We supply sub-assemblies to builders of wafer deposition tools. We need a wafer lift actuator, the unit under the process chamber that moves the yoke carrying the lift pins. We expect to take 400 a year.

The stroke is 30 mm at 20 mm/s. It carries 2 kg of yoke, pins and wafer. With the bellows under vacuum, the load reaches 150 N toward the chamber. The controller must be able to stop at any height, in steps of 0.01 mm or finer, with no free play when the payload reverses. If power fails, the pins must stay where they are. Drive vibration must not shake the wafer. Count on 400,000 lifts a year, two services a year at most and a life of 2 million lifts.

It hangs from the chamber's underside. Left and right are those of the unit stood on its mounting face and seen from the front. Measured back from the front dowel, the chamber has 4 mm dowels at 0 and 87 mm, two M6 bolts 40 mm apart at 0, and two M5 bolts 18 mm apart at 97.5 mm. The yoke comes through the mounting face at 33 mm, in a section of 48 x 8 mm with round ends. It has two M4 screws 40 mm apart, a 5 mm pilot midway and a 3 mm dowel 7 mm to the right of the pilot. Its screw faces stand 12 mm farther from the chamber than its middle, which is 32 mm wide. Stay within 150 mm wide, 140 mm deep and 245 mm from the chamber, leaving out the loose host lead, and under 3 kg.

The tool gives 24 V DC, 30 W, and 5 V step, direction and enable signals at up to 10 kHz. It needs a signal near each end of the stroke. The unit works in cleanroom air, outside the vacuum. Technicians reach past its right side, so the guideway needs a cover there that comes off without tools.

This suits your machining and sheet-metal shop. The volume does not justify moulds or casting tools, and one fitter should be able to build it at a bench.

---

I describe the lift standing on its foot, with z up from the chamber face, the screw on x = y = 0 and y running to the rear. In use it hangs the other way up.

**1. Loads at the yoke**

- The bellows pull 150 N toward the foot. Payload and carriage weigh about 24 N the other way (2 kg plus an estimated 0.4 kg).
- The yoke sits at y = 16, so the guide carries a moment of 150 N x 16 mm = 2.4 N m.
- A jam is the worst case, because the motor then pushes with all it has.

**2. A screw that stays put**

An air cylinder is simple, but it does not stop at any height in 0.01 mm steps. A ball screw does, but at 90% efficiency and 3 mm lead, 150 N would turn it back with 64 N mm, so it would need a brake. I take a plain Tr10 x 3 screw in 303 stainless with acetal nuts.

At the greased screw's highest friction, 0.15, its efficiency is 41%. At the lowest, 0.08, the load can turn it back with 150 N x 4.25 mm x 0.029 = 19 N mm. The preloaded nuts resist with about 25 N mm, and the motor's detent adds to that. The margin is small and needs a test.

**3. A belt between motor and screw**

A stepper coupled straight to the screw moves 3/200 = 0.015 mm a full step, which is too coarse. Half steps give 0.0075, but the load shifts a stepper by a good part of a step. A reducer in line cures that, but column, coupling, reducer and motor would use nearly all of the 245 mm.

So the motor hangs behind the coupling, shaft up, and drives the screw by a T2.5 belt with 20 and 50 teeth:

- A full step is 0.015/2.5 = 0.006 mm.
- 20 mm/s is 400 rev/min at the screw and 1,000 at the motor. Half steps need 6.7 kHz.
- 150 N asks 0.174 N m of the screw, and the preload drags with 0.047. The motor gives 0.221/(2.5 x 0.95) = 0.093 N m.
- A NEMA 23 motor, 39 mm long, holds 0.4 N m. I estimate 0.2 N m at speed, a margin of 2.1.

At homing speed the same motor pushes with 780 N, and on fresh grease with up to 1,100 N. The stops are sized for that.

**4. Nuts without play**

The drive nut screws into the carriage's arm. A spring pushes a second nut away from it with 34 to 37 N (6.7 N/mm, squeezed 5 to 5.5 mm), which is more than the 24 N of weight. A pin in one of six notches keeps the second nut from turning. One notch is worth 3/6 = 0.5 mm of gap.

With 187 N on about 3.4 turns of 40 mm² at 0.18 m/s, the drive nut runs near 0.25 MPa m/s. Plain acetal, which the model has, allows only about 0.1 dry. So the nuts must change to a PTFE-filled bearing grade, which allows about 0.3. PFPE cleanroom grease is renewed every 250,000 lifts.

**5. One seat for the guide, one bore for the screw**

Two round shafts would need two more parallel bores. A bought ball slide, 52 x 60 x 19 with 38 mm of travel, needs one flat seat and two dowels in each half.

The column is an inverted L of 6061, with an 11 mm wall for the slide and a 9 mm roof for the screw's bearings. It weighs about 0.27 kg; in steel it would be near 0.8.

The 150 N pulls on the roof 57.5 mm from the wall's middle. That bends the wall at about 11 MPa across the slide's counterbores. Stress is no problem, but the bare wall would let the bearings sink about 0.1 mm. A 12 mm plate screwed to its back roughly halves that.

**6. Thrust and stall stay in the roof**

Two angular-contact bearings sit in the roof, and the lower one stands half its width in a steel cap. A shim chosen at assembly nips their outer rings by 0.01 mm at most.

- **Head end:** two posts on the arm meet the cap, at least 1 mm before the preload nut would. They stand on both sides of the screw, so they put no moment on the slide.
- **Foot end:** a screw in a bracket under the roof meets the arm. At 1,100 N the bracket's toe sees 1,100 x 3/26.7 = 124 MPa, against 276 for 6061-T6. A bumper on the screw's end stands 0.5 mm behind this stop.

The same 1,100 N can crush a finger under the carriage, or where the arm's posts close on the cap. So two screwed covers close the column. A folded one of 1.2 mm sheet takes its left and front, up to the sensor plate, and a flat one of 2 mm the gap ahead of the guard. Over the foot the front keeps a slot 8 mm high for the heads of the chamber bolts, and the carriage runs 30 mm behind it.

**7. Motor and belt on soft mounts**

A rigid head would pass the motor's steps straight to the column. Head, motor and both pulleys therefore stand on four rubber mounts. The pulley shaft has its own two 626 bearings in the top plate, so belt pull stays in the head. A jaw coupling passes the torque on. Steel sleeves in seats in the column limit the mounts' squeeze and centre the head.

The belt can draw in a finger, so a folded cover encloses it and both pulleys. It is screwed to the head's left side and stands on the top plate at its right. No gap round it is wider than 5.5 mm.

**8. Electronics on the right**

- The driver board lies between a bright plate and a finned heat sink. An 18 x 18 mm pad, squeezed to 5 mm, leads its heat away at 0.005/(5 x 0.000324) = 3.1 K/W.
- The interface board isolates the host's three signals. It sits in a folded case outside the heat sink.
- Two slotted optical switches see a flag on the arm, each 1.5 mm before its stop.
- No cable crosses a moving joint. The motor's leads pass round the back of the head in two ties. Neighbouring sockets take different plugs.

**9. Making**

- **Milled 6061:** foot, column, rear plate, stop bracket, carriage plate, nut bracket, head and top plate. The top plate's seat bore and dowel holes are cut in one set-up.
- **Turned:** screw, nuts, shaft, bearing seat, cap, end washer, spacers, sleeves, standoffs and thumbscrews. Bearing journals are ground.
- **Laser-cut 5052, folded where needed:** guard, front cover, gap cover, belt cover, edge strip, flag, sensor plate, electronics plate, shelf, outer plate and case. The edge strip covers the rear plate's left edge and has slotted holes.
- **Extruded 6063:** the heat sink. 400 lengths of 63 mm are only 25 m a year, so profile is bought for several years.
- **Others:** two corner nuts for the motor, laser-cut and tapped in 304; the nuts' spring, coiled from 304; two film labels; three FR4 boards.
- **Bought:** motor, slide, belt, pulleys, coupling, bearings, mounts, connectors, switches and fasteners.

**10. Assembly and service**

1. Build the carriage on the bench, with screw, nuts, bearings and cap. Push it up into the column, then tighten the cap and the bearings' lock nuts from above.
2. Dowel and screw the slide, then fit stop, foot, rear plate and edge strip.
3. Fit the coupling, with its upper hub loose, then the sleeves and the head.
4. Build the top plate with motor and pulleys, and tension the belt on the bench. Lower it onto its dowels and clamp the upper coupling hub through the head's window and open side. Then fit the belt cover.
5. Add the electronics from the inside out, then sensors, front cover, gap cover and guard.

The rear plate covers the slide's screws, so it comes off before the slide does. The shelf reaches over the belt cover, so the heat sink comes off before that cover does. The front cover comes off to reach the front chamber bolts.

**11. Check against the brief**

- **Stroke 30 mm:** missed in use. Exactly 30 mm lies between the metal stops, so a full lift would touch both. They must move farther apart, by less than the 0.5 mm to the bumper at the foot end and the 1 mm to the preload nut at the head end. Only 27 mm lies between the switch points.
- **150 N at 20 mm/s, 2 kg:** to be tested. The motor has a margin of 2.1 by calculation, but its torque at speed and the slide's moment rating are not confirmed.
- **Steps of 0.01 mm:** met, 0.006.
- **No free play:** met at the nuts when new, 34 N against 24, but (34 - 24)/6.7 = 1.5 mm of thread wear would use that up; play in the screw's bearings and the belt's teeth is to be tested.
- **Holding without power:** to be tested; there is no brake.
- **Vibration:** to be tested.
- **Two services a year:** to be tested; it holds if the grease lasts 250,000 lifts. **2 million lifts:** to be tested. The nuts' threads slide 2,000,000 x 60/3 x 26.7 mm = 1,070 km, and their wear must be worked out first.
- **Chamber and yoke fit:** met. Behind the front dowel, the second stands at 87 mm and the M5 holes, 18 apart, at 97.5; the M6 holes are 40 apart at 0. The yoke's window is 49 x 9 for 48 x 8, at 33 mm. Its M4 threads are 40 apart, its dowel 7 right of the pilot, and the stem is 31 wide for 32.
- **Size:** met. About 135 mm wide with the motor's leads, 123 deep and 219 high, against 150, 140 and 245.
- **Under 3 kg:** met, estimated at 2.5.
- **24 V, 30 W:** met by estimate; 9.7 W at the shaft plus 6 W of motor heat. That leaves 14 W for the driver, iron losses and starting, whose peak has to be measured.
- **Signals:** met, 6.7 kHz and two end switches.
- **Cleanroom:** particles to be tested. The belt's cover is not sealed, and the head's left side is open.
- **Right-hand cover:** met, with two thumbscrews.
- **Safe access behind that cover:** missed. The carriage can crush a finger there with up to 1,100 N, and the motor keeps its power when the guard comes off. So before release the guard must get a switch that cuts this power. The switch's type and place, its wiring into the driver's 24 V feed and the path of its leads have to be worked out, and the model doesn't have it.
- **No moulds or castings, bench assembly:** met.

Two weak spots remain. A full stall on the foot-end stop, 17 mm off the screw, puts up to 18.7 N m on the slide and 1,100 N on the screw's small bearings, so their static ratings must be checked or the homing current lowered. A jam at the yoke pulls each foot screw with 1,100 x 36/5.5/2 = 3,600 N, so their tightening torque must be worked out for that before release.

design.py (build123d, millimetres) builds the pieces and their assembly, and ends with product, the parts list, where each made piece names the folder of its shop programs. Part 1 of 3:

FILE: design.py
"""Wafer lift actuator: stepper, toothed belt, coupling, lead screw and a carriage on a ball slide.

The lead screw stands on x = y = 0."""
import math
from dataclasses import dataclass

from build123d import *


UP, DOWN, RIGHT, LEFT, BACK, FRONT = (0, 0, 1), (0, 0, -1), (1, 0, 0), (-1, 0, 0), (0, 1, 0), (0, -1, 0)
SIDES = (-1, 1)
ON_FLOOR = (Align.CENTER, Align.CENTER, Align.MIN)
PITCH = {2: 0.4, 2.5: 0.45, 3: 0.5, 4: 0.7, 5: 0.8, 6: 0.75, 15: 1}  # M6 and M15 are fine threads
CLEAR = {2: 2.4, 2.5: 2.9, 3: 3.4, 4: 4.5, 5: 5.5, 6: 6.6}
CAP_HEAD = {2: (3.8, 1.5), 2.5: (4.5, 2), 3: (5.5, 2.5), 4: (7, 3), 5: (8.5, 4)}  # ISO 4762: head, key
COUNTERBORE = {2.5: (5, 2.7), 3: (6, 3.3), 4: (8, 4.4), 5: (9.5, 5.3)}
LEAD_IN, SLIP, PIN_FIT = 0.3, 0.02, 0.01
THIN, THICK, BEND_R = 1.2, 2, 1.2  # sheet
BEND_OUT = BEND_R + THIN
BOARD_T, BOARD_HOLE, LABEL_T = 1.6, 3.2, 0.2

# Foot
FOOT_W, FOOT_T, FOOT_FRONT, FOOT_BACK, FOOT_FRONT_CUT, FOOT_BACK_CUT = 57, 9, -24, 85, 6, 11
FOOT_FRONT_HOLE = (20, -17)
FOOT_BACK_HOLE, FLUTE_R, FLUTE_DEPTH = (9, 80.5), 10.5, 1.5  # two flutes in the head's back let a straight key down to these bolts
CHAMBER_PIN_Y, CHAMBER_PIN_D, CHAMBER_PIN_DEPTH = (-17, 70), 4, 6  # the chamber's dowels give the lift its place
FOOT_SCREW_X, FOOT_DOWEL_X, DOWEL_D, DOWEL_L, LONG_DOWEL_L = 12.5, 24, 3, 8, 16
FOOT_SCREW_RELIEF, FOOT_THREAD_END = 6.5, 18  # the column's threads start deep, so that the foot's screws stretch over two diameters
YOKE_WINDOW = (49, 9)  # the chamber's lift yoke comes through the foot

# Column
COLUMN_W, COLUMN_H, COLUMN_FRONT, WALL_FRONT, WALL_BACK = 54, 109, -21.5, 52, 63
ROOF_T, HAUNCH_T, HAUNCH_Y, HAUNCH_R = 9, 13, 24, 10.5
WALL_Y, WALL_T = (WALL_FRONT + WALL_BACK) / 2, WALL_BACK - WALL_FRONT
COLUMN_TOP = FOOT_T + COLUMN_H
ROOF_Z = COLUMN_TOP - ROOF_T

# Rear plate, edge strip, side guard and thumbscrews; heights from the foot's top
REAR_W, REAR_T, REAR_H = 50, 12, 88
REAR_SCREWS = [(-19.5, 69), (-19.5, 9), (0, 9)]
STRIP_W, STRIP_H, STRIP_SLOT, STRIP_SCREW_Z = 11, 77, 9, (29, 82)
GUARD_FRONT, GUARD_BACK, GUARD_LOW, GUARD_H, GUARD_FLANGE, GUARD_LID_Y, RELIEF_W = 17, 87, 1, 95, 16, 64, 1.5
GUARD_HOLE, GUARD_HOLE_D = (79, 83), 3
THUMB_Z, KNOB_D, KNOB_L, THUMB_NECK_D, THUMB_NECK_L, THUMB_THREAD_L = (9, 89), 9, 11, 5, 6, 7

# Front cover, for the column's left and front, and gap cover, ahead of the guard; heights from the foot's top
COVER_H, COVER_BACK, COVER_FRONT, COVER_NOTCH, COVER_RETURN = 108.5, 62.5, (8, 99.5), (1, 45.5), 9.7  # the notch clears the sensor plate
COVER_SCREWS = [(-7, COLUMN_H - ROOF_T / 2), (WALL_Y, 89), (WALL_Y, 19)]
GAP_Y, GAP_SCREWS = (-19.5, GUARD_FRONT - 0.5), [(y, COLUMN_H - ROOF_T / 2) for y in (-8, 3)]

# Ball slide and carriage; heights from the carriage's lower end
STROKE = 30
CARRIAGE_Z = 10
SLIDE_W, SLIDE_L, SLIDE_H, TABLE_T, BASE_T = 52, 60, 19, 13.5, 4
RAIL_W, RAIL_H, BALL_D, BALL_H, SLIDE_PLAY = 27, 13.5, 4, 10, 0.04
TABLE_HOLES, BASE_HOLES = (40, 30), (12, 32)
SLIDE_DOWEL_SPAN, SLIDE_DOWEL_DEPTH, DOWEL_SUNK = 40, 6, 0.5  # two dowels in each half keep the travel parallel to the screw
TABLE_Z = CARRIAGE_Z + STROKE / 2
BASE_Y = WALL_FRONT - SLIDE_H
CARRIAGE_T = 12
CARRIAGE_Y = BASE_Y - CARRIAGE_T
BRACKET_T, STEM_W, STEM_H, SHOULDER_H, ARM_T, ARM_R = 10, 31, 12, 46, 8, 14
LUG_X, LUG_Y, LUG_R = -17.5, (4, 11), 8  # the arm widens over the stop screw
BRACKET_Y, BRACKET_H = CARRIAGE_Y - BRACKET_T, SHOULDER_H + ARM_T
BRACKET_SCREW_X, BRACKET_SCREW_Z = 12, (6.5, 31)
BRACKET_DOWEL_Z = 21
YOKE_X, YOKE_Y, YOKE_BORE = 20, CARRIAGE_Y - BRACKET_T / 2, 6.5
# The yoke is screwed on from the foot's side: it bears on the two ledges, with a pilot and a dowel in the stem
YOKE_BORE_Z, YOKE_PILOT_D, YOKE_DOWEL_X, YOKE_DOWEL_DEPTH = 24, 5, 7, 5
ARM_Z = CARRIAGE_Z + SHOULDER_H
ARM_MID = SHOULDER_H + ARM_T / 2

# Stop bracket; its origin lies under the roof
STOP_OUT, STOP_T, STOP_HEAD_Y, STOP_HEAD_H, STOP_LEG_W, STOP_H, STOP_R = -26, 7.5, (-20, 6), 14, 10, 58, 1
TOE_T, TOE_X, STOP_X, STOP_Y, STOP_SCREW_L = 4, -11.5, -15.5, -7, 16
STOP_FIXINGS = [(STOP_OUT + STOP_T / 2, STOP_Y + s * 9.5) for s in SIDES]

# Lead screw Tr10 x 3 (ISO 2904), right-handed; heights from its lower end. Its thread is cut and polished, not rolled
SCREW_Z, SCREW_D, LEAD, SCREW_ROOT, NUT_BORE, NUT_ROOT, GROOVE_TIP, FLANK = 48, 10, 3, 6.5, 7, 10.5, 1.05, 15
NECK_D, SPIGOT_L, THREAD_END, COLLAR_D, COLLAR_T = 6.3, 2, 55, 8, 1
JOURNAL_D, JOURNAL_FIT, JOURNAL_Z, LOCK_THREAD, DRIVE_END_D, SCREW_L = 6, 0.005, 58.5, (71, 79.5), 5, 96.5  # k5
THRUST_D, THRUST_W, THRUST_RING, THRUST_LIP_D, LOCK_SPACER_L = 15, 5, 8.9, 12.5, 3.5  # bearing 719/6
LOCK_NUT_T = 3  # two thin nuts, jammed together
CAP_D, CAP_T = 32, 4.5
# The cap seats on the roof, which takes its screws' pull. A shim, chosen in steps of 0.01, nips the outer rings by 0.01 at most
# The lower outer ring stands half in the roof's bore and half in the cap's, and is the pilot that centres the cap
CAP_SCREW_R, SHIM_T = 11.5, 0.2
CAP_Z = ROOF_Z - CAP_T
THRUST_Z = SCREW_Z + JOURNAL_Z
END_WASHER_D, END_WASHER_T, END_BUMPER_D = 14, 2.5, 18
SET_ANGLE, FLAT_DEPTH, FLAT_L = 150, 0.4, 6  # set screws stand at this angle and a quarter turn further

# Nuts and screw are greased with PFPE cleanroom grease at assembly, and again every 250,000 cycles: friction 0.08 to 0.15
NUT_D, NUT_HEAD, NUT_FLATS = 18, 5.5, 16
NOSE_D, NOSE_L, NOSE_RELIEF = 15, 5.5, (13.6, 1.5)  # M15 x 1
PRELOAD_D, PRELOAD_L, PRELOAD_GAP = 20, 8.5, 0.5
# 6.7 N/mm: the spring presses with 34 to 37 N, and the carriage hangs on it with 24 N at full payload
SPRING_D, SPRING_WIRE, SPRING_FREE, SPRING_COILS, SPRING_SEAT = 13.6, 1.3, 12.5, 2, (14, 4)
# The preload nut is run down on the arm and backed off to the second notch, and the pin is driven in through that.
# A notch is 0.5 of lead, so the gap is 0.5 to 1 at whatever angle the drive nut has seated
NOTCHES, PIN_D, PIN_L, PIN_DEPTH, PIN_R, PIN_ANGLE, PIN_PLAY = 6, 2, 10, 4, 9.5, 60, 0.1
# Two posts beside the preload nut meet the steel cap at the stroke's end, 1 or more ahead of that nut, and put no moment on the slide
STOP_POST_D, STOP_POST_W = (21, 27), 7
STOP_POST_H = CAP_Z - STROKE - ARM_Z - ARM_T
BLUNT_R, BLUNT_W, BLUNT_DEPTH, BLUNT_ANGLE = 3.8, 3, 1, 100  # the threads start blunt, so that no feather edge breaks off
PRELOAD_Z = ARM_Z + ARM_T + PRELOAD_GAP
SPRING_Z = ARM_Z + NOSE_L
SPRING_L = PRELOAD_Z + SPRING_SEAT[1] - SPRING_Z

# Head on its mounts
MOUNT_D, MOUNT_H, MOUNT_RING_D, MOUNT_RING_T, MOUNT_WASHER = 14, 9, 16, 1.5, (15, 1)
MOUNT_NECK_D, SLEEVE_D, SLEEVE_BORE = 9, 6, 4.2
SLEEVE_SEAT, SLEEVE_PLAY = 2, 0.04  # the sleeves stand in seats in the column, and centre the head over the screw
MOUNTS = [(s * 19.5, y) for y in (9, 53) for s in SIDES]
HEAD_W, HEAD_L, HEAD_Y, HEAD_H, HEAD_WALL, FLOOR_T, TOP_T = 55, 102, 28, 53, 6, 5, 5
WINDOW_D, WINDOW_Z, TOP_SCREW_X, SIDE_HOLE_Z, COVER_PIN_Z, TIE_X, TIE_Z = 38, 29.5, 15, (3, 49), 27.5, 22.5, 37
FLOOR_HOLE_D, REAR_TIES, TIE_LOOP, SLEEVE_BEND = 22, [(-16, 30), (20, 24)], (9, 10.5), 15  # the ties hold the motor's sleeve clear of the bright plate's edge
HEAD_FRONT, HEAD_BACK = HEAD_Y - HEAD_L / 2, HEAD_Y + HEAD_L / 2
HEAD_WALL_Y = (HEAD_FRONT + HEAD_WALL / 2, HEAD_BACK - HEAD_WALL / 2)
TOP_DOWELS = list(zip((10.5, 0), HEAD_WALL_Y))
HEAD_Z = COLUMN_TOP + MOUNT_H
TOP_Z = HEAD_Z + HEAD_H
DECK_Z = TOP_Z + TOP_T
MOUNT_TOP = HEAD_Z + FLOOR_T + MOUNT_RING_T
SLEEVE_L = MOUNT_TOP - COLUMN_TOP + SLEEVE_SEAT

# Motor, NEMA 23
MOTOR_Y, MOTOR_D, MOTOR_L, MOTOR_FLANGE, MOTOR_FLANGE_T, MOTOR_FLANGE_R, MOTOR_HOLES = 43.4, 56, 39, 56.4, 5, 4.5, 47.14
PILOT_D, PILOT_H, MOTOR_SHAFT_D, MOTOR_SHAFT_L, MOTOR_SEAMS, LEAD_EXIT = 38.1, 1.6, 6.35, 20.6, (13, 22), 30
PILOT_HOLE_D, TENSION_TRAVEL = 39, 2  # slots tension the belt
CORNER_NUT_W, CORNER_NUT_T, CORNER_NUT_GAP = 12, 4, 0.3  # the right-hand nuts lie against the motor's body, and need no spanner

# Belt stage, T2.5 (DIN 7721); the belt's 71 teeth set the centres
BELT_PITCH, PITCH_LINE, GROOVE_DEPTH, GROOVE_FLOOR, GROOVE_MOUTH = 2.5, 0.25, 0.75, 1.05, 1.75
SMALL_TEETH, LARGE_TEETH, BELT_W, BELT_T, BELT_TOOTH, BELT_Z = 20, 50, 6, 0.6, 0.7, 193.5
SMALL_D, LARGE_D = (round(n * BELT_PITCH / math.pi - 2 * PITCH_LINE, 1) for n in (SMALL_TEETH, LARGE_TEETH))
LARGE_Z, LARGE_W, HUB_D, HUB_H = 190.5, 10, 29, 10
SMALL_Z, SMALL_HUB_D, SMALL_HUB_H, SMALL_W, FLANGE_D, FLANGE_T = 186.5, 18.5, 6.5, 7, 19.5, 1.2
SMALL_SET_Z = 2.8

# Pulley shaft in its seat; the seat's heights from the top plate's top, the shaft's from its lower end
SEAT_FLANGE_D, SEAT_FLANGE_T, SEAT_D, SEAT_L = 36, 4, 23, 18.5
SEAT_LIP_D, SEAT_LIP_T, SEAT_SCREW_R, CIRCLIP_GROOVE = 16, 1.5, 14.5, (20, 1.1)  # DIN 472
BEARING_D, BEARING_W, BEARING_RING, BEARING_GAP = 19, 6, 10.2, 6.5  # bearing 626
SHAFT_Z, SHAFT_COLLAR_T = 154.5, 2
STUB_D, STUB_L = 5, 4
BEARING_Z, BEARING_SPAN = DECK_Z - SEAT_L + SEAT_LIP_T, 2 * BEARING_W + BEARING_GAP
CLIP_Z = BEARING_Z + BEARING_SPAN
HUB_SET_Z = LARGE_W + HUB_H / 2

# Belt cover; heights from the top plate's top
BELT_COVER_X, BELT_COVER_Y, BELT_COVER_H, BELT_COVER_HOLE = (-HEAD_W / 2 - THIN, 26.5), (-25, 74), 28.2, 9
BELT_COVER_LOW = (2, 5.5)  # left and front walls, then right and back walls, which clear the screw heads
BELT_COVER_TABS, BELT_COVER_TAB_Z, BELT_COVER_FEET = ((-23, 0), (73, 81)), -14, ((-20, 13), (28, 58))

# Jaw coupling
COUPLING_Z, COUPLING_D, COUPLING_L, COUPLING_HUB, JAW_ANGLE, JAW_GAP, JAW_LEAD_IN, COUPLING_SET = 135, 20, 29, 10, 45, 0.5, 0.6, 4

# Sensor plate, board and flag; the plate's origin is the middle of the connector
SENSOR_X, SENSOR_Z, SENSOR_W, SENSOR_LOW, SENSOR_CUT, SENSOR_EAR_R = 14.5, 65.5, 26, -10.5, (8, 3), 6.5
SENSOR_T, SENSOR_SCREW_X, SENSOR_PIN_X, SENSOR_SCREW_Z, SENSOR_PLUG = 3, 9.3, 5, 47.5, (7.5, 6, 8)
SENSOR_PIN_L, SENSOR_PIN_PLAY = 8, 0.05  # the pins, in reamed holes, keep the lower switch in the flag's path
SENSOR_BOARD_W, SENSOR_BOARD_Z = 25, (-4, 42.5)
SWITCH_SIZE, SWITCH_SLOT, SWITCH_FLOOR = (6, 4, 5), 3, 1
FLAG_Y, FLAG_Z = (-11, 14), (-3.5, 10)  # heights from the middle of the arm
FLAG_T = 1  # it runs in the middle of the switches' slots
FINGER_Y, FINGER_Z, FINGER_ROOT = (-18, -10), (11, 16), (-14, 4)
FLAG_PIN_Y, FLAG_PIN_L, FLAG_PLAY = (1.5, 11.5), 6, 0.05  # two pins hold the finger's edges within 0.15; the screw lies between them
FLAG_SCREW_Y = sum(FLAG_PIN_Y) / 2
TRIP = 1.5  # each switch trips so far before its stop
FLAG_LEVEL = CARRIAGE_Z + ARM_MID
SWITCH_Z = (FLAG_LEVEL + FINGER_Z[0] + TRIP - SENSOR_Z, FLAG_LEVEL + FINGER_Z[1] + STROKE - TRIP - SENSOR_Z)

# Electronics stack; each piece's x runs to the back and its y up, from the stack's middle
STACK_Z, SPACER_D, SPACER_L, SPACER_BORE = 156.5, 5.4, 6, 3.2  # the spacers clinch themselves into holes of their shank's size
PLATE_L, PLATE_Z, PLATE_R = 110, (-32.5, 28.5), 6
STANDOFF_D, STANDOFF_L, STANDOFF_GRID, HEX_AF, HEX_L, HEX_GRID = 8, 16.5, (102, 26), 6, 18, (96, 41)
SINK_L, SINK_H, SINK_T, FIN_H, FIN_T, FIN_PITCH, FINS = 110, 63, 4, 14, 1.8, 7, 12
OUTER_FLANGE = 8
CASE_AT, CASE_L, CASE_H, POST_GRID, POST_L = 18.5, 51, 62, (35, 45), 13
CLINCH_D, CLINCH_L, STUD_L = 4.2, 5, 6  # standoffs clinched into the outer plate; the male end of a hexagon standoff
CASE_D = CLINCH_L + BOARD_T + POST_L
CASE_HOLE_D, CASE_HOLE_H, CASE_INLET, CASE_SLOT = 8, 8.5, -10, 6.5  # keyholes let the case come off its leads
CASE_GAP, LEAD_D = 0.4, 5  # the case bears on its posts, not on its walls
SHELF_Y, SHELF_Z, SHELF_W, SHELF_T, SHELF_SCREW = (-58, 55), (24, 62), 38, 1.6, (46, 28)
SHELF_HOLE, SHELF_HOLE_D, SOCKET_AT, SOCKET_SIZE, SOCKET_SCREW, SOCKET_IN, SOCKET_OUT = (13, 44.5), 15, (39, 48), (10, 9), 8.5, 10, 11
SHELF_LABEL, SENSOR_LABEL, SENSOR_LABEL_Z = (31, 102), (19, 6), 11
PLUG_AT, PLUG_TILT, PLUG_TURN, PLUG_SIZE = (85, 79, 219), 22, -18, (13, 14, 25)
PLATE_X = HEAD_W / 2 + SPACER_L - THICK
SINK_X = PLATE_X + THICK + STANDOFF_L
OUTER_X = SINK_X + SINK_T + HEX_L

# Boards: x, y and turn of what stands on them, seen from the parts' side
DRIVER_SIZE, DRIVER_GRID, DRIVER_RISE, PAD_SIZE, CHIP_AT = (84, 38), (56, 30), 3.5, 18, (-7, -7)
DRIVER_GAP, PAD_T = 5, 6  # the board squeezes the thermal pad by a sixth
SUPPLY_AT, SIGNAL_AT, MOTOR_AT, TRIMMER_AT = (6, 9, 0), (-13, 9, 0), (-32, 0, 90), (38.5, -11.5, 0)
INTERFACE_SIZE, INPUT_AT, OUTPUT_AT = (44, 54), (3, CASE_INLET, -90), (0, 7, 0)
# JST side entry connectors: pitch, height, and from the row of pins the socket's floor, its mouth and the plug's back.
# The wire loop between driver and interface board has PH plugs, and their other leads XH, so that no plug fits its neighbour's socket
XH, PH = (2.5, 6.1, 2.2, 9.2, 11.5), (2, 4.8, 1.4, 6.25, 8.25)
GROMMET_SLIT = 0.3  # grommets are slit, and go round a lead after its plug has passed the bare hole


def grid(width, height, x=0, y=0):
    return [(x + a * width / 2, y + b * height / 2) for b in SIDES for a in SIDES]


def polar(radius, count, start):
    return [(radius * math.cos(a), radius * math.sin(a)) for a in (math.radians(start + k * 360 / count) for k in range(count))]


def facing(at, way):
    """The place at a point whose z axis runs that way."""
    return Plane(origin=at, z_dir=way).location


def span(x0, x1, y0, y1, mode=Mode.ADD):
    """A rectangle between its four sides."""
    with Locations(((x0 + x1) / 2, (y0 + y1) / 2)):
        Rectangle(x1 - x0, y1 - y0, mode=mode)


def corners(sketch, *points):
    return [sketch.vertices().sort_by_distance(point)[0] for point in points]


@dataclass(frozen=True)
class Holes:
    """Like holes, from their mouths along one way. Depth is that of the thread or the fit."""
    name: str
    at: list
    along: tuple
    d: float
    depth: float
    kind: str = "drilled"  # or tapped, reamed, or flat at the bottom
    through: bool = True
    counterbore: tuple = ()

    @property
    def drill_d(self):
        return round(self.d - PITCH[self.d], 2) if self.kind == "tapped" else round(self.d - 0.2, 1) if self.kind == "reamed" else self.d

    @property
    def drill_depth(self):
        return self.depth + (2 * PITCH[self.d] if self.kind == "tapped" else 0.6 if self.kind == "reamed" else 0)

    @property
    def point(self):
        return self.drill_d / 2 / math.tan(math.radians(59))

    def inside(self, at, depth):
        return tuple(Vector(at) + Vector(self.along) * depth)


def cut_holes(groups):
    for holes in groups:
        with Locations(*[facing(at, holes.along) for at in holes.at]):
            Cylinder(holes.d / 2, holes.depth, align=ON_FLOOR, mode=Mode.SUBTRACT)
            if holes.counterbore:
                Cylinder(holes.counterbore[0] / 2, holes.counterbore[1], align=ON_FLOOR, mode=Mode.SUBTRACT)
            if holes.kind == "reamed":
                Cone(holes.d / 2 + LEAD_IN, holes.d / 2, LEAD_IN, align=ON_FLOOR, mode=Mode.SUBTRACT)
            if not holes.through:
                Cylinder(holes.drill_d / 2, holes.drill_depth, align=ON_FLOOR, mode=Mode.SUBTRACT)
                with Locations((0, 0, holes.drill_depth)):
                    Cone(holes.drill_d / 2, 0, holes.point, align=ON_FLOOR, mode=Mode.SUBTRACT)


def stepped(start, *steps, inside=False, lead=LEAD_IN):
    """The (radius, z) line of a shaft or bore: (diameter, end) steps from start upward, with its edges chamfered."""
    way, line = -1 if inside else 1, []
    for k, (d, end) in enumerate(steps):
        rises = [way * (d - steps[n][0]) / 2 if 0 <= n < len(steps) else lead for n in (k - 1, k + 1)]
        low, high = (min(lead, max(rise, 0)) for rise in rises)
        line += [(d / 2 - way * low, start), (d / 2, start + low), (d / 2, end - high), (d / 2 - way * high, end)]
        start = end
    return [p for k, p in enumerate(line) if k == 0 or math.dist(p, line[k - 1]) > 1e-6]


def half_section(outside, inside=None):
    """The sketch that a round piece is revolved from."""
    with BuildSketch(Plane.XZ) as section:
        Polygon(*outside, *reversed(inside or [(0, outside[0][1]), (0, outside[-1][1])]), align=None)
    return section.sketch


def ring_section(d, bore, length, lead=LEAD_IN):
    return stepped(0, (d, length), lead=lead), stepped(0, (bore, length), inside=True, lead=lead)


def revolved(section):
    with BuildPart() as piece:
        revolve(half_section(*section), Axis.Z)
    return piece.part


def cut_thread(root_d, mouth_d, level, start, end):
    """The trapezoidal groove, a turn at a time; it crosses +x at z = level."""
    flare = abs(mouth_d - root_d) / 2 * math.tan(math.radians(FLANK))
    section = Face(Wire.make_polygon([(root_d / 2, 0, -GROOVE_TIP / 2), (mouth_d / 2, 0, -GROOVE_TIP / 2 - flare),
                                      (mouth_d / 2, 0, GROOVE_TIP / 2 + flare), (root_d / 2, 0, GROOVE_TIP / 2)]))
    turn = Solid.sweep(section, Edge.make_helix(LEAD, LEAD, root_d / 2), is_frenet=True)
    for k in range(math.floor((start - level) / LEAD - 0.4), math.ceil((end - level) / LEAD + 0.4)):
        with Locations((0, 0, level + k * LEAD)):
            add(turn, mode=Mode.SUBTRACT)


def cut_flats(d, levels):
    """Two flats for set screws, a quarter turn apart, at each level."""
    with Locations(*[(0, 0, z) for z in levels]), PolarLocations(d - FLAT_DEPTH, 2, 0, 180):
        Box(d, d, FLAT_L, mode=Mode.SUBTRACT)


def belt_grooves(d, teeth, level):
    with BuildSketch(Plane.XY.offset(level)) as grooves:
        with PolarLocations(d / 2, teeth):
            Polygon((-GROOVE_DEPTH, -GROOVE_FLOOR / 2), (0.05, -GROOVE_MOUTH / 2), (0.05, GROOVE_MOUTH / 2), (-GROOVE_DEPTH, GROOVE_FLOOR / 2), align=None)
    return grooves.sketch


def angle_section(plane, leg_x, leg_y, thickness=THIN, radius=BEND_R):
    """Thin sheet bent square, with its outer corner on the plane's origin and its legs along x and y."""
    with BuildSketch(plane) as section:
        Polygon((0, 0), (leg_x, 0), (leg_x, thickness), (thickness, thickness), (thickness, leg_y), (0, leg_y), align=None)
        fillet(corners(section, (thickness, thickness)), radius)
        fillet(corners(section, (0, 0)), radius + thickness)
    return section.sketch


# ---------------------------------------------------------------- frame
FOOT_SCREWS = [(s * FOOT_SCREW_X, WALL_Y) for s in SIDES]
FOOT_DOWELS = [(s * FOOT_DOWEL_X, WALL_Y) for s in SIDES]
FOOT_HOLES = [
    Holes("front chamber bolts M6", [(s * FOOT_FRONT_HOLE[0], FOOT_FRONT_HOLE[1], FOOT_T) for s in SIDES], DOWN, CLEAR[6], FOOT_T),
    Holes("rear chamber bolts M5", [(s * FOOT_BACK_HOLE[0], FOOT_BACK_HOLE[1], FOOT_T) for s in SIDES], DOWN, CLEAR[5], FOOT_T),
    Holes("column dowels", [(*p, FOOT_T) for p in FOOT_DOWELS], DOWN, DOWEL_D + SLIP, FOOT_T, "reamed"),
    Holes("column screws", [(*p, 0) for p in FOOT_SCREWS], UP, CLEAR[5], FOOT_T, counterbore=COUNTERBORE[5]),
    Holes("chamber dowels 4 H7", [(0, y, 0) for y in CHAMBER_PIN_Y], UP, CHAMBER_PIN_D, CHAMBER_PIN_DEPTH, "reamed", False),
]


def make_foot():
    with BuildPart() as foot:
        with BuildSketch() as plan:
            span(-FOOT_W / 2, FOOT_W / 2, FOOT_FRONT, FOOT_BACK)
            chamfer(plan.vertices().group_by(Axis.Y)[0], FOOT_FRONT_CUT)
            chamfer(plan.vertices().group_by(Axis.Y)[-1], FOOT_BACK_CUT)
            with Locations((0, YOKE_Y)):
                SlotOverall(*YOKE_WINDOW, mode=Mode.SUBTRACT)
        extrude(amount=FOOT_T)
        cut_holes(FOOT_HOLES)
    return foot.part


CAP_SCREWS = polar(CAP_SCREW_R, 4, 45)
TABLE_SCREWS = grid(*TABLE_HOLES, y=SLIDE_L / 2)
TABLE_DOWELS = [(s * SLIDE_DOWEL_SPAN / 2, SLIDE_L / 2) for s in SIDES]
THRUST_SEAT = THRUST_Z + 2 * THRUST_W - ROOF_Z
SENSOR_LEVEL = SENSOR_Z + SENSOR_SCREW_Z - FOOT_T
COLUMN_HOLES = [
    Holes("front mount screws", [(*p, COLUMN_H) for p in MOUNTS[:2]], DOWN, 4, ROOF_T, "tapped"),
    Holes("rear mount screws", [(*p, COLUMN_H) for p in MOUNTS[2:]], DOWN, 4, 10, "tapped", False),
    Holes("stop bracket screws", [(*p, COLUMN_H) for p in STOP_FIXINGS], DOWN, 4, ROOF_T, "tapped"),
    Holes("cap screws", [(*p, COLUMN_H) for p in CAP_SCREWS], DOWN, CLEAR[3], ROOF_T, counterbore=COUNTERBORE[3]),
    Holes("lead screw passage", [(0, 0, COLUMN_H)], DOWN, THRUST_LIP_D, ROOF_T),
    Holes("foot screws", [(*p, 0) for p in FOOT_SCREWS], UP, 5, FOOT_THREAD_END, "tapped", False, (CLEAR[5], FOOT_SCREW_RELIEF)),
    Holes("foot dowels", [(*p, 0) for p in FOOT_DOWELS], UP, DOWEL_D - SLIP, DOWEL_L / 2, "reamed", False),
    Holes("slide screws", [(x, WALL_BACK, TABLE_Z - FOOT_T + z) for x, z in TABLE_SCREWS], FRONT, CLEAR[4], WALL_T, counterbore=COUNTERBORE[4]),
    Holes("slide dowels", [(x, WALL_BACK, TABLE_Z - FOOT_T + z) for x, z in TABLE_DOWELS], FRONT, DOWEL_D - SLIP, WALL_T, "reamed"),
    Holes("rear plate screws", [(x, WALL_BACK, z) for x, z in REAR_SCREWS], FRONT, 4, WALL_T, "tapped"),
    Holes("thumbscrews", [(COLUMN_W / 2, WALL_Y, z) for z in THUMB_Z], LEFT, 3, 7, "tapped", False),
    Holes("front cover screws", [(-COLUMN_W / 2, y, z) for y, z in COVER_SCREWS], RIGHT, 3, 7, "tapped", False),
    Holes("gap cover screws", [(COLUMN_W / 2, y, z) for y, z in GAP_SCREWS], LEFT, 3, 7, "tapped", False),
    Holes("sensor plate screws", [(SENSOR_X + s * SENSOR_SCREW_X, COLUMN_FRONT, SENSOR_LEVEL) for s in SIDES], BACK, 3, 7, "tapped", False),
    Holes("sensor plate pins", [(SENSOR_X + s * SENSOR_PIN_X, COLUMN_FRONT, SENSOR_LEVEL) for s in SIDES], BACK, PIN_D - PIN_FIT, SENSOR_PIN_L - SENSOR_T, "reamed", False),
]


def make_column():
    roof, haunch = COLUMN_H - ROOF_T, COLUMN_H - HAUNCH_T
    run_out = math.sqrt(HAUNCH_R ** 2 - (HAUNCH_R - roof + haunch) ** 2)
    with BuildPart() as column:
        with BuildSketch(Plane.YZ) as side:
            with BuildLine():
                Polyline((HAUNCH_Y, haunch), (WALL_FRONT, haunch), (WALL_FRONT, 0), (WALL_BACK, 0), (WALL_BACK, COLUMN_H),
                         (COLUMN_FRONT, COLUMN_H), (COLUMN_FRONT, roof), (HAUNCH_Y - run_out, roof))
                RadiusArc((HAUNCH_Y - run_out, roof), (HAUNCH_Y, haunch), HAUNCH_R)
            make_face()
            fillet(corners(side, (WALL_FRONT, haunch)), HAUNCH_R)
        extrude(amount=COLUMN_W / 2, both=True)
        cut_holes([*COLUMN_HOLES, Holes("bearing seat 15 H7", [(0, 0, roof)], UP, THRUST_D, THRUST_SEAT, "reamed"),
                   Holes("sleeve seats", [(*p, COLUMN_H) for p in MOUNTS], DOWN, SLEEVE_D, SLEEVE_SEAT, "reamed")])
    return column.part


REAR_PLATE_HOLES = [
    Holes("column screws", [(x, REAR_T, z) for x, z in REAR_SCREWS], FRONT, CLEAR[4], REAR_T),
    Holes("edge strip screws", [(-REAR_W / 2, REAR_T / 2, z) for z in STRIP_SCREW_Z], RIGHT, 4, 9.5, "tapped", False),
]


def make_rear_plate():
    with BuildPart() as plate:
        with BuildSketch():
            span(-REAR_W / 2, REAR_W / 2, 0, REAR_T)
        extrude(amount=REAR_H)
        cut_holes(REAR_PLATE_HOLES)
    return plate.part


def make_edge_strip():
    with BuildPart() as strip:
        with BuildSketch():
            with Locations((0, REAR_H - STRIP_H / 2)):
                RectangleRounded(STRIP_W, STRIP_H, 1)
            with Locations(*[(0, z - STRIP_SLOT / 2) for z in STRIP_SCREW_Z]):
                SlotCenterToCenter(STRIP_SLOT, CLEAR[4], rotation=90, mode=Mode.SUBTRACT)
        extrude(amount=THICK)
    return strip.part


GUARD_LID_END, GUARD_FLANGE_TOP = GUARD_BACK - BEND_OUT - RELIEF_W, GUARD_H - BEND_OUT - RELIEF_W


def guard_face():
    """The flat of the guard, with a relief at each end of its bends."""
    with BuildSketch() as face:
        span(GUARD_FRONT, GUARD_BACK - BEND_OUT, GUARD_LOW, GUARD_FLANGE_TOP)
        span(GUARD_FRONT, GUARD_LID_Y - RELIEF_W, GUARD_LOW, GUARD_H)
        span(GUARD_LID_Y, GUARD_LID_END, GUARD_LOW, GUARD_H - BEND_OUT)
        with Locations(*[(WALL_Y, z) for z in THUMB_Z]):
            Circle(CLEAR[3] / 2, mode=Mode.SUBTRACT)
        with Locations(GUARD_HOLE):
            Circle(GUARD_HOLE_D / 2, mode=Mode.SUBTRACT)
    return face.sketch


def make_side_guard():
    with BuildPart() as guard:
        extrude(guard_face(), THIN)
        lid = Plane((GUARD_LID_Y, GUARD_H, THIN), x_dir=FRONT, z_dir=RIGHT)
        extrude(angle_section(lid, 2 * BEND_OUT, GUARD_FLANGE), GUARD_LID_END - GUARD_LID_Y)
        flange = Plane((GUARD_BACK, GUARD_FLANGE_TOP, THIN), x_dir=LEFT, z_dir=FRONT)
        extrude(angle_section(flange, 2 * BEND_OUT, GUARD_FLANGE), GUARD_FLANGE_TOP - GUARD_LOW)
    return guard.part


FRONT_COVER_HOLES = [Holes("column screws", [(-COLUMN_W / 2 - THIN, y, z) for y, z in COVER_SCREWS], RIGHT, CLEAR[3], THIN)]


def make_front_cover():
    """Left side and front in one sheet; the front leaves room for the chamber bolts, the roof and the sensor plate."""
    left, front = -COLUMN_W / 2 - THIN, COLUMN_FRONT - THIN
    with BuildPart() as cover:
        corner = Plane((left, front, GUARD_LOW), x_dir=RIGHT, z_dir=UP)
        extrude(angle_section(corner, COLUMN_W / 2 - BEND_OUT - left, COVER_BACK - front), COVER_H - GUARD_LOW)
        for start, end in ((0, COVER_FRONT[0]), (COVER_FRONT[1], COLUMN_H)):
            with BuildSketch(Plane.XY.offset(start)):
                span(-COLUMN_W, COLUMN_W, 2 * front, front + BEND_OUT + RELIEF_W)
            extrude(amount=end - start, mode=Mode.SUBTRACT)
        with BuildSketch(Plane.XY.offset(COVER_NOTCH[1])):
            span(COVER_NOTCH[0], COLUMN_W, 2 * front, 0)
        extrude(amount=COLUMN_H, mode=Mode.SUBTRACT)
        flange = Plane((COLUMN_W / 2, front, COVER_FRONT[0]), x_dir=BACK, z_dir=UP)  # the gap cover bears on it
        extrude(angle_section(flange, COVER_RETURN, 2 * BEND_OUT), COVER_NOTCH[1] - COVER_FRONT[0])
        cut_holes(FRONT_COVER_HOLES)
    return cover.part


def make_gap_cover():
    with BuildPart() as cover:
        with BuildSketch():
            span(*GAP_Y, GUARD_LOW, COVER_H)
            with Locations(*GAP_SCREWS):
                Circle(CLEAR[3] / 2, mode=Mode.SUBTRACT)
        extrude(amount=THICK)
    return cover.part


THUMB_RUN_OUT = 1  # the thread runs out inside the guard, which the full shank centres and a square shoulder clamps
THUMBSCREW = [*stepped(-THUMB_THREAD_L, (3, 0), lead=0.4)[:2], (3 / 2, 0), (THUMB_NECK_D / 2, 0),
              *stepped(0, (THUMB_NECK_D, THUMB_NECK_L), (KNOB_D, THUMB_NECK_L + KNOB_L), lead=0.4)[2:]]


def make_thumbscrew():
    with BuildPart() as screw:
        revolve(half_section(THUMBSCREW), Axis.Z)
    return screw.part


STOP_BRACKET_HOLES = [
    Holes("roof screws", [(*p, 0) for p in STOP_FIXINGS], DOWN, CLEAR[4], STOP_HEAD_H),
    Holes("stop screw", [(STOP_X, STOP_Y, -STOP_H)], UP, 3, TOE_T, "tapped"),
]


def make_stop_bracket():
    leg = (STOP_Y - STOP_LEG_W / 2, STOP_Y + STOP_LEG_W / 2)
    with BuildPart() as bracket:
        with BuildSketch(Plane.YZ.offset(STOP_OUT)) as side:
            span(*STOP_HEAD_Y, -STOP_HEAD_H, 0)
            span(*leg, -STOP_H, 0)
            fillet(corners(side, *[(y, -STOP_HEAD_H) for y in leg]), STOP_R)
        extrude(amount=STOP_T)
        with BuildSketch(Plane.YZ.offset(STOP_OUT)):
            span(*leg, -STOP_H, TOE_T - STOP_H)
        extrude(amount=TOE_X - STOP_OUT)
        cut_holes(STOP_BRACKET_HOLES)
    return bracket.part


# ---------------------------------------------------------------- slide and carriage
BASE_SCREWS = grid(*BASE_HOLES, y=SLIDE_L / 2)
BASE_DOWELS = [(0, (SLIDE_L + s * SLIDE_DOWEL_SPAN) / 2) for s in SIDES]
BRACKET_SCREWS = [(s * BRACKET_SCREW_X, z) for z in BRACKET_SCREW_Z for s in SIDES]
BRACKET_DOWELS = [(s * BRACKET_SCREW_X, BRACKET_DOWEL_Z) for s in SIDES]
SLIDE_TABLE_HOLES = [
    Holes("column screws", [(x, SLIDE_H, z) for x, z in TABLE_SCREWS], FRONT, 4, 8, "tapped", False),
    Holes("column dowels", [(x, SLIDE_H, z) for x, z in TABLE_DOWELS], FRONT, DOWEL_D + SLIP, SLIDE_DOWEL_DEPTH, "reamed", False),
]
SLIDE_BASE_HOLES = [
    Holes("carriage screws", [(x, 0, z) for x, z in BASE_SCREWS], BACK, 4, 10, "tapped", False),
    Holes("carriage dowels", [(x, 0, z) for x, z in BASE_DOWELS], BACK, DOWEL_D + SLIP, SLIDE_DOWEL_DEPTH, "reamed", False),
]


def make_slide_table():
    with BuildPart() as table:
        with BuildSketch():
            span(-SLIDE_W / 2, SLIDE_W / 2, SLIDE_H - TABLE_T, SLIDE_H)
            span(-RAIL_W / 2 - 0.5, RAIL_W / 2 + 0.5, 0, RAIL_H + 0.5, Mode.SUBTRACT)
            with Locations(*[(s * RAIL_W / 2, BALL_H) for s in SIDES]):
                Circle(BALL_D / 2 + SLIDE_PLAY, mode=Mode.SUBTRACT)
        extrude(amount=SLIDE_L)
        cut_holes(SLIDE_TABLE_HOLES)
    return table.part


def make_slide_base():
    with BuildPart() as base:
        with BuildSketch():
            span(-SLIDE_W / 2, SLIDE_W / 2, 0, BASE_T)
            span(-RAIL_W / 2, RAIL_W / 2, 0, RAIL_H)
            with Locations(*[(s * RAIL_W / 2, BALL_H) for s in SIDES]):
                Circle(BALL_D / 2)  # the two rows of balls
        extrude(amount=SLIDE_L)
        cut_holes(SLIDE_BASE_HOLES)
    return base.part


CARRIAGE_PLATE_HOLES = [
    Holes("slide screws", [(x, 0, z) for x, z in BASE_SCREWS], BACK, CLEAR[4], CARRIAGE_T, counterbore=COUNTERBORE[4]),
    Holes("slide dowels", [(x, 0, z) for x, z in BASE_DOWELS], BACK, DOWEL_D - SLIP, CARRIAGE_T, "reamed"),
    Holes("bracket screws", [(x, 0, z) for x, z in BRACKET_SCREWS], BACK, 3, 7.5, "tapped", False),
    Holes("bracket dowels", [(x, 0, z) for x, z in BRACKET_DOWELS], BACK, DOWEL_D - SLIP, DOWEL_L / 2, "reamed", False),
]


def make_carriage_plate():
    with BuildPart() as plate:
        with BuildSketch():
            span(-SLIDE_W / 2, SLIDE_W / 2, 0, CARRIAGE_T)
        extrude(amount=SLIDE_L)
        cut_holes(CARRIAGE_PLATE_HOLES)
    return plate.part


PIN_AT = polar(PIN_R, NOTCHES, PIN_ANGLE)[0]
NUT_BRACKET_HOLES = [
    Holes("carriage screws", [(x, CARRIAGE_Y, z) for x, z in BRACKET_SCREWS], FRONT, CLEAR[3], BRACKET_T),
    Holes("carriage dowels", [(x, CARRIAGE_Y, z) for x, z in BRACKET_DOWELS], FRONT, DOWEL_D + SLIP, DOWEL_L / 2 + 0.5, "reamed", False),
    Holes("drive nut", [(0, 0, BRACKET_H)], DOWN, NOSE_D, ARM_T, "tapped"),
    Holes("yoke pilot 5 H7", [(0, YOKE_Y, 0)], UP, YOKE_PILOT_D, YOKE_BORE_Z, "reamed"),
    Holes("yoke dowel 3 H7", [(YOKE_DOWEL_X, YOKE_Y, 0)], UP, DOWEL_D, YOKE_DOWEL_DEPTH, "reamed", False),
    Holes("yoke screws", [(s * YOKE_X, YOKE_Y, STEM_H) for s in SIDES], UP, 4, YOKE_BORE_Z - STEM_H, "tapped"),
    Holes("bore over the pilot", [(0, YOKE_Y, BRACKET_H)], DOWN, YOKE_BORE, BRACKET_H - YOKE_BORE_Z, "flat"),
    Holes("bores over the yoke screws", [(s * YOKE_X, YOKE_Y, SHOULDER_H) for s in SIDES], DOWN, YOKE_BORE, SHOULDER_H - YOKE_BORE_Z, "flat"),
]
NUT_BRACKET_JIG_HOLES = [
    Holes("preload nut pin", [(*PIN_AT, BRACKET_H)], DOWN, PIN_D - PIN_FIT, PIN_DEPTH, "reamed", False),
    Holes("flag screw", [(ARM_R, FLAG_SCREW_Y, ARM_MID)], LEFT, 2.5, 5, "tapped", False),
    Holes("flag pins", [(ARM_R, y, ARM_MID) for y in FLAG_PIN_Y], LEFT, PIN_D - PIN_FIT, PIN_DEPTH, "reamed", False),
    Holes("nut lock screw", [(LUG_X, 0, ARM_MID)], RIGHT, 3, -LUG_X - NOSE_D / 2 + 1, "tapped"),
]


def make_nut_bracket():
    with BuildPart() as bracket:
        with BuildSketch(Plane.XZ.offset(-CARRIAGE_Y)):
            span(-STEM_W / 2, STEM_W / 2, 0, SHOULDER_H)
            span(-SLIDE_W / 2, SLIDE_W / 2, STEM_H, SHOULDER_H)
        extrude(amount=BRACKET_T)
        with BuildSketch(Plane.XY.offset(SHOULDER_H)) as arm:
            lug = [(-ARM_R, LUG_Y[1]), (LUG_X, LUG_Y[0]), (LUG_X, -ARM_R)]
            Polygon((ARM_R, CARRIAGE_Y), (-ARM_R, CARRIAGE_Y), *lug, (ARM_R, -ARM_R), align=None)
            fillet(corners(arm, *lug), LUG_R)
            fillet(corners(arm, (ARM_R, -ARM_R)), ARM_R)
        extrude(amount=ARM_T)
        with BuildSketch(Plane.XY.offset(BRACKET_H)):
            Circle(STOP_POST_D[1] / 2)
            Circle(STOP_POST_D[0] / 2, mode=Mode.SUBTRACT)
            Rectangle(2 * ARM_R, STOP_POST_W, mode=Mode.INTERSECT)
        extrude(amount=STOP_POST_H)
        cut_holes(NUT_BRACKET_HOLES + NUT_BRACKET_JIG_HOLES)
    return bracket.part


FLAG_HOLES = [Holes("pins", [(y, 0, 0) for y in FLAG_PIN_Y], UP, PIN_D + FLAG_PLAY, FLAG_T, "reamed")]


def flag_blank():
    with BuildSketch() as blank:
        span(*FLAG_Y, *FLAG_Z)
        span(FINGER_ROOT[0], FINGER_Y[1], FINGER_ROOT[1], FINGER_Z[1])
        span(*FINGER_Y, *FINGER_Z)
        fillet(blank.vertices(), 0.6)
        with Locations((FLAG_SCREW_Y, 0)):
            Circle(CLEAR[2.5] / 2, mode=Mode.SUBTRACT)
    return blank.sketch


def make_flag():
    with BuildPart() as flag:
        extrude(flag_blank(), FLAG_T)
        cut_holes(FLAG_HOLES)
    return flag.part


# ---------------------------------------------------------------- lead screw and nuts
LEAD_SCREW = stepped(0, (NECK_D, SPIGOT_L), (SCREW_D, THREAD_END), (NECK_D, JOURNAL_Z - COLLAR_T), (COLLAR_D, JOURNAL_Z),
                     (JOURNAL_D + JOURNAL_FIT, LOCK_THREAD[0]), (JOURNAL_D, LOCK_THREAD[1]), (DRIVE_END_D - SLIP, SCREW_L))
LEAD_SCREW_HOLE = Holes("end screw", [(0, 0, 0)], UP, 3, 6.5, "tapped", False)
SCREW_FLAT_Z = COUPLING_Z + COUPLING_SET - SCREW_Z


def make_lead_screw():
    with BuildPart() as screw:
        revolve(half_section(LEAD_SCREW), Axis.Z)
        cut_holes([LEAD_SCREW_HOLE])
        cut_flats(DRIVE_END_D, [SCREW_FLAT_Z])
        cut_thread(SCREW_ROOT, SCREW_D + 0.4, 0, SPIGOT_L, THREAD_END)
    return screw.part


def nut_level(z):
    """Where the screw's crest crosses +x, in a nut whose origin is at the height z."""
    return (SCREW_Z + LEAD / 2 - LEAD * SET_ANGLE / 360 - z) % LEAD


def run_out(z, face, way):
    """The arc over which a nut's thread thins to nothing, at a face that looks up (1) or down (-1)."""
    start = (face - way * GROOVE_TIP / 2 - nut_level(z)) / LEAD * 360 - BLUNT_ANGLE * (way > 0)
    return Edge.make_circle(BLUNT_R, start_angle=0, end_angle=BLUNT_ANGLE).rotate(Axis.Z, start)


def cut_run_outs(z, *faces):
    for face, way in zip(faces, SIDES):
        with BuildSketch(Plane.XY.offset(face)) as slot:
            SlotArc(run_out(z, face, way), BLUNT_W)
        extrude(slot.sketch, BLUNT_DEPTH, dir=(0, 0, -way), mode=Mode.SUBTRACT)


DRIVE_NUT = stepped(-NUT_HEAD, (NUT_D, 0), (NOSE_D, NOSE_L)), stepped(-NUT_HEAD, (NUT_BORE, NOSE_L), inside=True)


def make_drive_nut():
    with BuildPart() as nut:
        revolve(half_section(*DRIVE_NUT), Axis.Z)
        with BuildSketch():
            Circle(NUT_D / 2)
            Circle(NOSE_RELIEF[0] / 2, mode=Mode.SUBTRACT)
        extrude(amount=NOSE_RELIEF[1], mode=Mode.SUBTRACT)
        with PolarLocations((NUT_FLATS + NUT_D) / 2, 2):
            Box(NUT_D, NUT_D, 2 * NUT_HEAD, mode=Mode.SUBTRACT)
        cut_thread(NUT_ROOT, NUT_BORE - 0.4, nut_level(ARM_Z), -NUT_HEAD, NOSE_L)
        cut_run_outs(ARM_Z, -NUT_HEAD, NOSE_L)
    return nut.part


PRELOAD_NUT = stepped(0, (PRELOAD_D, PRELOAD_L)), stepped(0, SPRING_SEAT, (NUT_BORE, PRELOAD_L), inside=True)


def make_preload_nut():
    with BuildPart() as nut:
        revolve(half_section(*PRELOAD_NUT), Axis.Z)
        with BuildSketch(), PolarLocations(PRELOAD_D / 2 + PIN_D, NOTCHES, PIN_ANGLE):
            SlotCenterToCenter(PRELOAD_D + 2 * PIN_D - 2 * PIN_R, PIN_D + PIN_PLAY)
        extrude(amount=PRELOAD_L, mode=Mode.SUBTRACT)
        cut_thread(NUT_ROOT, NUT_BORE - 0.4, nut_level(PRELOAD_Z), SPRING_SEAT[1], PRELOAD_L)
        cut_run_outs(PRELOAD_Z, SPRING_SEAT[1], PRELOAD_L)
    return nut.part


def make_preload_spring():
    return revolved(ring_section(SPRING_D, SPRING_D - 2 * SPRING_WIRE, SPRING_L, 0))


BEARING_CAP = stepped(0, (CAP_D, CAP_T)), stepped(0, (THRUST_LIP_D, THRUST_Z - SHIM_T - CAP_Z), (THRUST_D, CAP_T), inside=True)
BEARING_CAP_HOLES = [Holes("roof screws", [(*p, CAP_T) for p in CAP_SCREWS], DOWN, 3, CAP_T, "tapped")]


def make_bearing_cap():
    with BuildPart() as cap:
        revolve(half_section(*BEARING_CAP), Axis.Z)
        cut_holes(BEARING_CAP_HOLES)
    return cap.part


SINK_D = 6.72  # ISO 10642 M3
END_WASHER = stepped(0, (END_WASHER_D, END_WASHER_T), lead=0), [(SINK_D / 2, 0), (CLEAR[3] / 2, (SINK_D - CLEAR[3]) / 2), (CLEAR[3] / 2, END_WASHER_T)]
LOCK_SPACER = ring_section(COLLAR_D, JOURNAL_D + 0.1, LOCK_SPACER_L, 0)


def make_end_washer():
    return revolved(END_WASHER)


def make_lock_spacer():
    return revolved(LOCK_SPACER)


# ---------------------------------------------------------------- head
TOP_SCREWS = [(s * TOP_SCREW_X, y) for y in HEAD_WALL_Y for s in SIDES]
FLUTES = [(s * FOOT_BACK_HOLE[0], HEAD_BACK - FLUTE_DEPTH + FLUTE_R) for s in SIDES]
SIDE_HOLES = [(y, z) for z in SIDE_HOLE_Z for y in HEAD_WALL_Y]
HEAD_HOLES = [
    Holes("mounts", [(*p, 0) for p in MOUNTS], UP, MOUNT_NECK_D, FLOOR_T),
    Holes("top plate screws", [(*p, HEAD_H) for p in TOP_SCREWS], DOWN, 3, 8, "tapped", False),
    Holes("top plate dowels", [(*p, HEAD_H) for p in TOP_DOWELS], DOWN, DOWEL_D - SLIP, DOWEL_L / 2, "reamed", False),
    Holes("tie mounts", [(s * TIE_X, HEAD_FRONT, TIE_Z) for s in SIDES], BACK, 3, HEAD_WALL, "tapped"),
    Holes("cable ties", [(x, HEAD_BACK, z) for x, z in REAR_TIES], FRONT, 3, HEAD_WALL, "tapped"),
    Holes("electronics plate screws", [(HEAD_W / 2, *p) for p in SIDE_HOLES], LEFT, 3, 7.5, "tapped", False),
    Holes("cover screws", [(-HEAD_W / 2, *p) for p in SIDE_HOLES], RIGHT, 3, 7.5, "tapped", False),
    Holes("cover pin", [(-HEAD_W / 2, HEAD_WALL_Y[0], COVER_PIN_Z)], RIGHT, PIN_D, 4, through=False),
]


def make_head():
    with BuildPart() as head:
        with BuildSketch(Plane.YZ):
            span(HEAD_FRONT, HEAD_BACK, 0, HEAD_H)
            span(HEAD_FRONT + HEAD_WALL, HEAD_BACK - HEAD_WALL, FLOOR_T, HEAD_H, Mode.SUBTRACT)
        extrude(amount=HEAD_W / 2, both=True)
        with BuildSketch(Plane.XZ.offset(-HEAD_FRONT)), Locations((0, WINDOW_Z)):
            Circle(WINDOW_D / 2)
        extrude(amount=-HEAD_WALL, mode=Mode.SUBTRACT)
        with BuildSketch(), Locations(*FLUTES):
            Circle(FLUTE_R)
        extrude(amount=HEAD_H, mode=Mode.SUBTRACT)
        Hole(FLOOR_HOLE_D / 2, FLOOR_T)
        cut_holes(HEAD_HOLES)
    return head.part


MOTOR_SCREWS = grid(MOTOR_HOLES, MOTOR_HOLES, y=MOTOR_Y)
SEAT_SCREWS = polar(SEAT_SCREW_R, 3, 30)
TOP_PLATE_HOLES = [
    Holes("head screws", [(*p, TOP_T) for p in TOP_SCREWS], DOWN, CLEAR[3], TOP_T),
    Holes("head dowels", [(*p, TOP_T) for p in TOP_DOWELS], DOWN, DOWEL_D + SLIP, TOP_T, "reamed"),
    Holes("seat screws", [(*p, TOP_T) for p in SEAT_SCREWS], DOWN, 2.5, TOP_T, "tapped"),
]


def make_top_plate():
    with BuildPart() as plate:
        with BuildSketch():
            span(-HEAD_W / 2, HEAD_W / 2, HEAD_FRONT, HEAD_BACK)
            with Locations(*FLUTES):
                Circle(FLUTE_R, mode=Mode.SUBTRACT)
            with Locations((0, MOTOR_Y)):
                SlotCenterToCenter(TENSION_TRAVEL, PILOT_HOLE_D, rotation=90, mode=Mode.SUBTRACT)
            with Locations(*MOTOR_SCREWS):
                SlotCenterToCenter(TENSION_TRAVEL, CLEAR[4], rotation=90, mode=Mode.SUBTRACT)
        extrude(amount=TOP_T)
        cut_holes([*TOP_PLATE_HOLES, Holes("seat bore 23 H7", [(0, 0, TOP_T)], DOWN, SEAT_D, TOP_T, "reamed")])
    return plate.part


MOUNT_SLEEVE = ring_section(SLEEVE_D - SLEEVE_PLAY, SLEEVE_BORE, SLEEVE_L, 0)


def make_mount_sleeve():
    return revolved(MOUNT_SLEEVE)


def make_mount_bush():
    with BuildPart() as bush:
        Cylinder(MOUNT_D / 2, MOUNT_H, align=ON_FLOOR)
        fillet(bush.edges().filter_by(GeomType.CIRCLE), 1.2)
        Cylinder(MOUNT_NECK_D / 2, MOUNT_H + FLOOR_T, align=ON_FLOOR)
        Hole(SLEEVE_D / 2)
    return bush.part


def rotor_line(air):
    """Shaft and magnet drum, with so much air round them."""
    return stepped(3 - MOTOR_L - air, (MOTOR_SHAFT_D + air, -MOTOR_SEAMS[1] - 5 - air), (30 + air, 5 - MOTOR_SEAMS[0] + air), (MOTOR_SHAFT_D + air, MOTOR_SHAFT_L))

def make_motor_stator():
    with BuildPart() as stator:
        with BuildSketch():
            RectangleRounded(MOTOR_FLANGE, MOTOR_FLANGE, MOTOR_FLANGE_R)
            with GridLocations(MOTOR_HOLES, MOTOR_HOLES, 2, 2):
                Circle(CLEAR[4] / 2, mode=Mode.SUBTRACT)
        extrude(amount=-MOTOR_FLANGE_T)
        revolve(half_section(stepped(-MOTOR_L, (MOTOR_D, 0), (PILOT_D, PILOT_H), lead=0.5)), Axis.Z)
        with BuildSketch(Plane.XZ), Locations(*[(MOTOR_D / 2, -z) for z in MOTOR_SEAMS]):
            Rectangle(0.8, 0.8, rotation=45)  # seams of the end caps
        revolve(axis=Axis.Z, mode=Mode.SUBTRACT)
        with BuildSketch(Plane.YZ.offset(-MOTOR_D / 2 - 1)), Locations((0, 2 - LEAD_EXIT)):
            RectangleRounded(9, 11, 3.5)  # grommet of the leads
        extrude(amount=3)
        revolve(half_section(rotor_line(0.1)), Axis.Z, mode=Mode.SUBTRACT)
    return stator.part


def make_motor_rotor():
    with BuildPart() as rotor:
        revolve(half_section(rotor_line(0)), Axis.Z)
        with Locations((MOTOR_SHAFT_D - FLAT_DEPTH, 0, TOP_T)):
            Box(MOTOR_SHAFT_D, MOTOR_SHAFT_D, MOTOR_SHAFT_L, align=ON_FLOOR, mode=Mode.SUBTRACT)
    return rotor.part


CORNER_NUT_HOLES = [Holes("motor screw", [(0, 0, CORNER_NUT_T)], DOWN, 4, CORNER_NUT_T, "tapped")]


def corner_nut_blank():
    """A corner of the motor's flange, less the motor's body; its origin lies on the screw."""
    edge = (MOTOR_FLANGE - MOTOR_HOLES) / 2
    with BuildSketch() as blank:
        span(edge - CORNER_NUT_W, edge, edge - CORNER_NUT_W, edge)
        fillet(corners(blank, (edge, edge)), MOTOR_FLANGE_R)
        with Locations((-MOTOR_HOLES / 2, -MOTOR_HOLES / 2)):
            Circle(MOTOR_D / 2 + CORNER_NUT_GAP, mode=Mode.SUBTRACT)
    return blank.sketch


def make_corner_nut():
    with BuildPart() as nut:
        extrude(corner_nut_blank(), CORNER_NUT_T)
        cut_holes(CORNER_NUT_HOLES)
    return nut.part


SMALL_L = SMALL_HUB_H + SMALL_W + FLANGE_T
SMALL_PULLEY = (stepped(0, (SMALL_HUB_D, SMALL_HUB_H - FLANGE_T), (FLANGE_D, SMALL_HUB_H), (SMALL_D, SMALL_HUB_H + SMALL_W), (FLANGE_D, SMALL_L)),
                stepped(0, (MOTOR_SHAFT_D, SMALL_L), inside=True))
SMALL_PULLEY_HOLES = [Holes("set screw", [(SMALL_HUB_D / 2, 0, SMALL_SET_Z)], LEFT, 3, SMALL_HUB_D / 2 - 2, "tapped")]


def make_small_pulley():
    with BuildPart() as pulley:
        revolve(half_section(*SMALL_PULLEY), Axis.Z)
        extrude(belt_grooves(SMALL_D, SMALL_TEETH, SMALL_HUB_H), SMALL_W, mode=Mode.SUBTRACT)
        cut_holes(SMALL_PULLEY_HOLES)
    return pulley.part


def set_screw_holes(hub_d, size, z):
    return [Holes("set screw", [(hub_d / 2, 0, z)], LEFT, size, hub_d / 2 - 2, "tapped"),
            Holes("set screw", [(0, hub_d / 2, z)], FRONT, size, hub_d / 2 - 2, "tapped")]


LARGE_PULLEY = (stepped(0, (LARGE_D, LARGE_W), lead=0) + stepped(0, (HUB_D, LARGE_W), (HUB_D, LARGE_W + HUB_H))[2:],
                stepped(0, (JOURNAL_D, LARGE_W + HUB_H), inside=True))
LARGE_PULLEY_HOLES = set_screw_holes(HUB_D, 4, HUB_SET_Z)


def make_large_pulley():
    with BuildPart() as pulley:
        revolve(half_section(*LARGE_PULLEY), Axis.Z)
        extrude(belt_grooves(LARGE_D, LARGE_TEETH, 0), LARGE_W, mode=Mode.SUBTRACT)
        cut_holes(LARGE_PULLEY_HOLES)
    return pulley.part


def make_belt():
    lean = math.asin((LARGE_D - SMALL_D) / 2 / MOTOR_Y)
    run = MOTOR_Y * math.cos(lean)

    def tangent(d, y, side):
        return Vector(side * d / 2 * math.cos(lean), y + d / 2 * math.sin(lean))

    with BuildPart() as belt:
        with BuildSketch():
            for grow, mode in ((2 * BELT_T, Mode.ADD), (0, Mode.SUBTRACT)):
                large, small = LARGE_D + grow, SMALL_D + grow
                with BuildLine():
                    ThreePointArc(tangent(large, 0, -1), (0, -large / 2), tangent(large, 0, 1))
                    Line(tangent(large, 0, 1), tangent(small, MOTOR_Y, 1))
                    ThreePointArc(tangent(small, MOTOR_Y, 1), (0, MOTOR_Y + small / 2), tangent(small, MOTOR_Y, -1))
                    Line(tangent(small, MOTOR_Y, -1), tangent(large, 0, -1))
                make_face(mode=mode)
            for side in SIDES:  # teeth on the two free runs only
                middle = (tangent(LARGE_D, 0, side) + tangent(SMALL_D, MOTOR_Y, side)) / 2
                with Locations(Location(middle, side * math.degrees(lean))), GridLocations(0, BELT_PITCH, 1, int(run / BELT_PITCH) - 4):
                    Rectangle(2 * BELT_TOOTH, GROOVE_FLOOR)
        extrude(amount=BELT_W)
    return belt.part
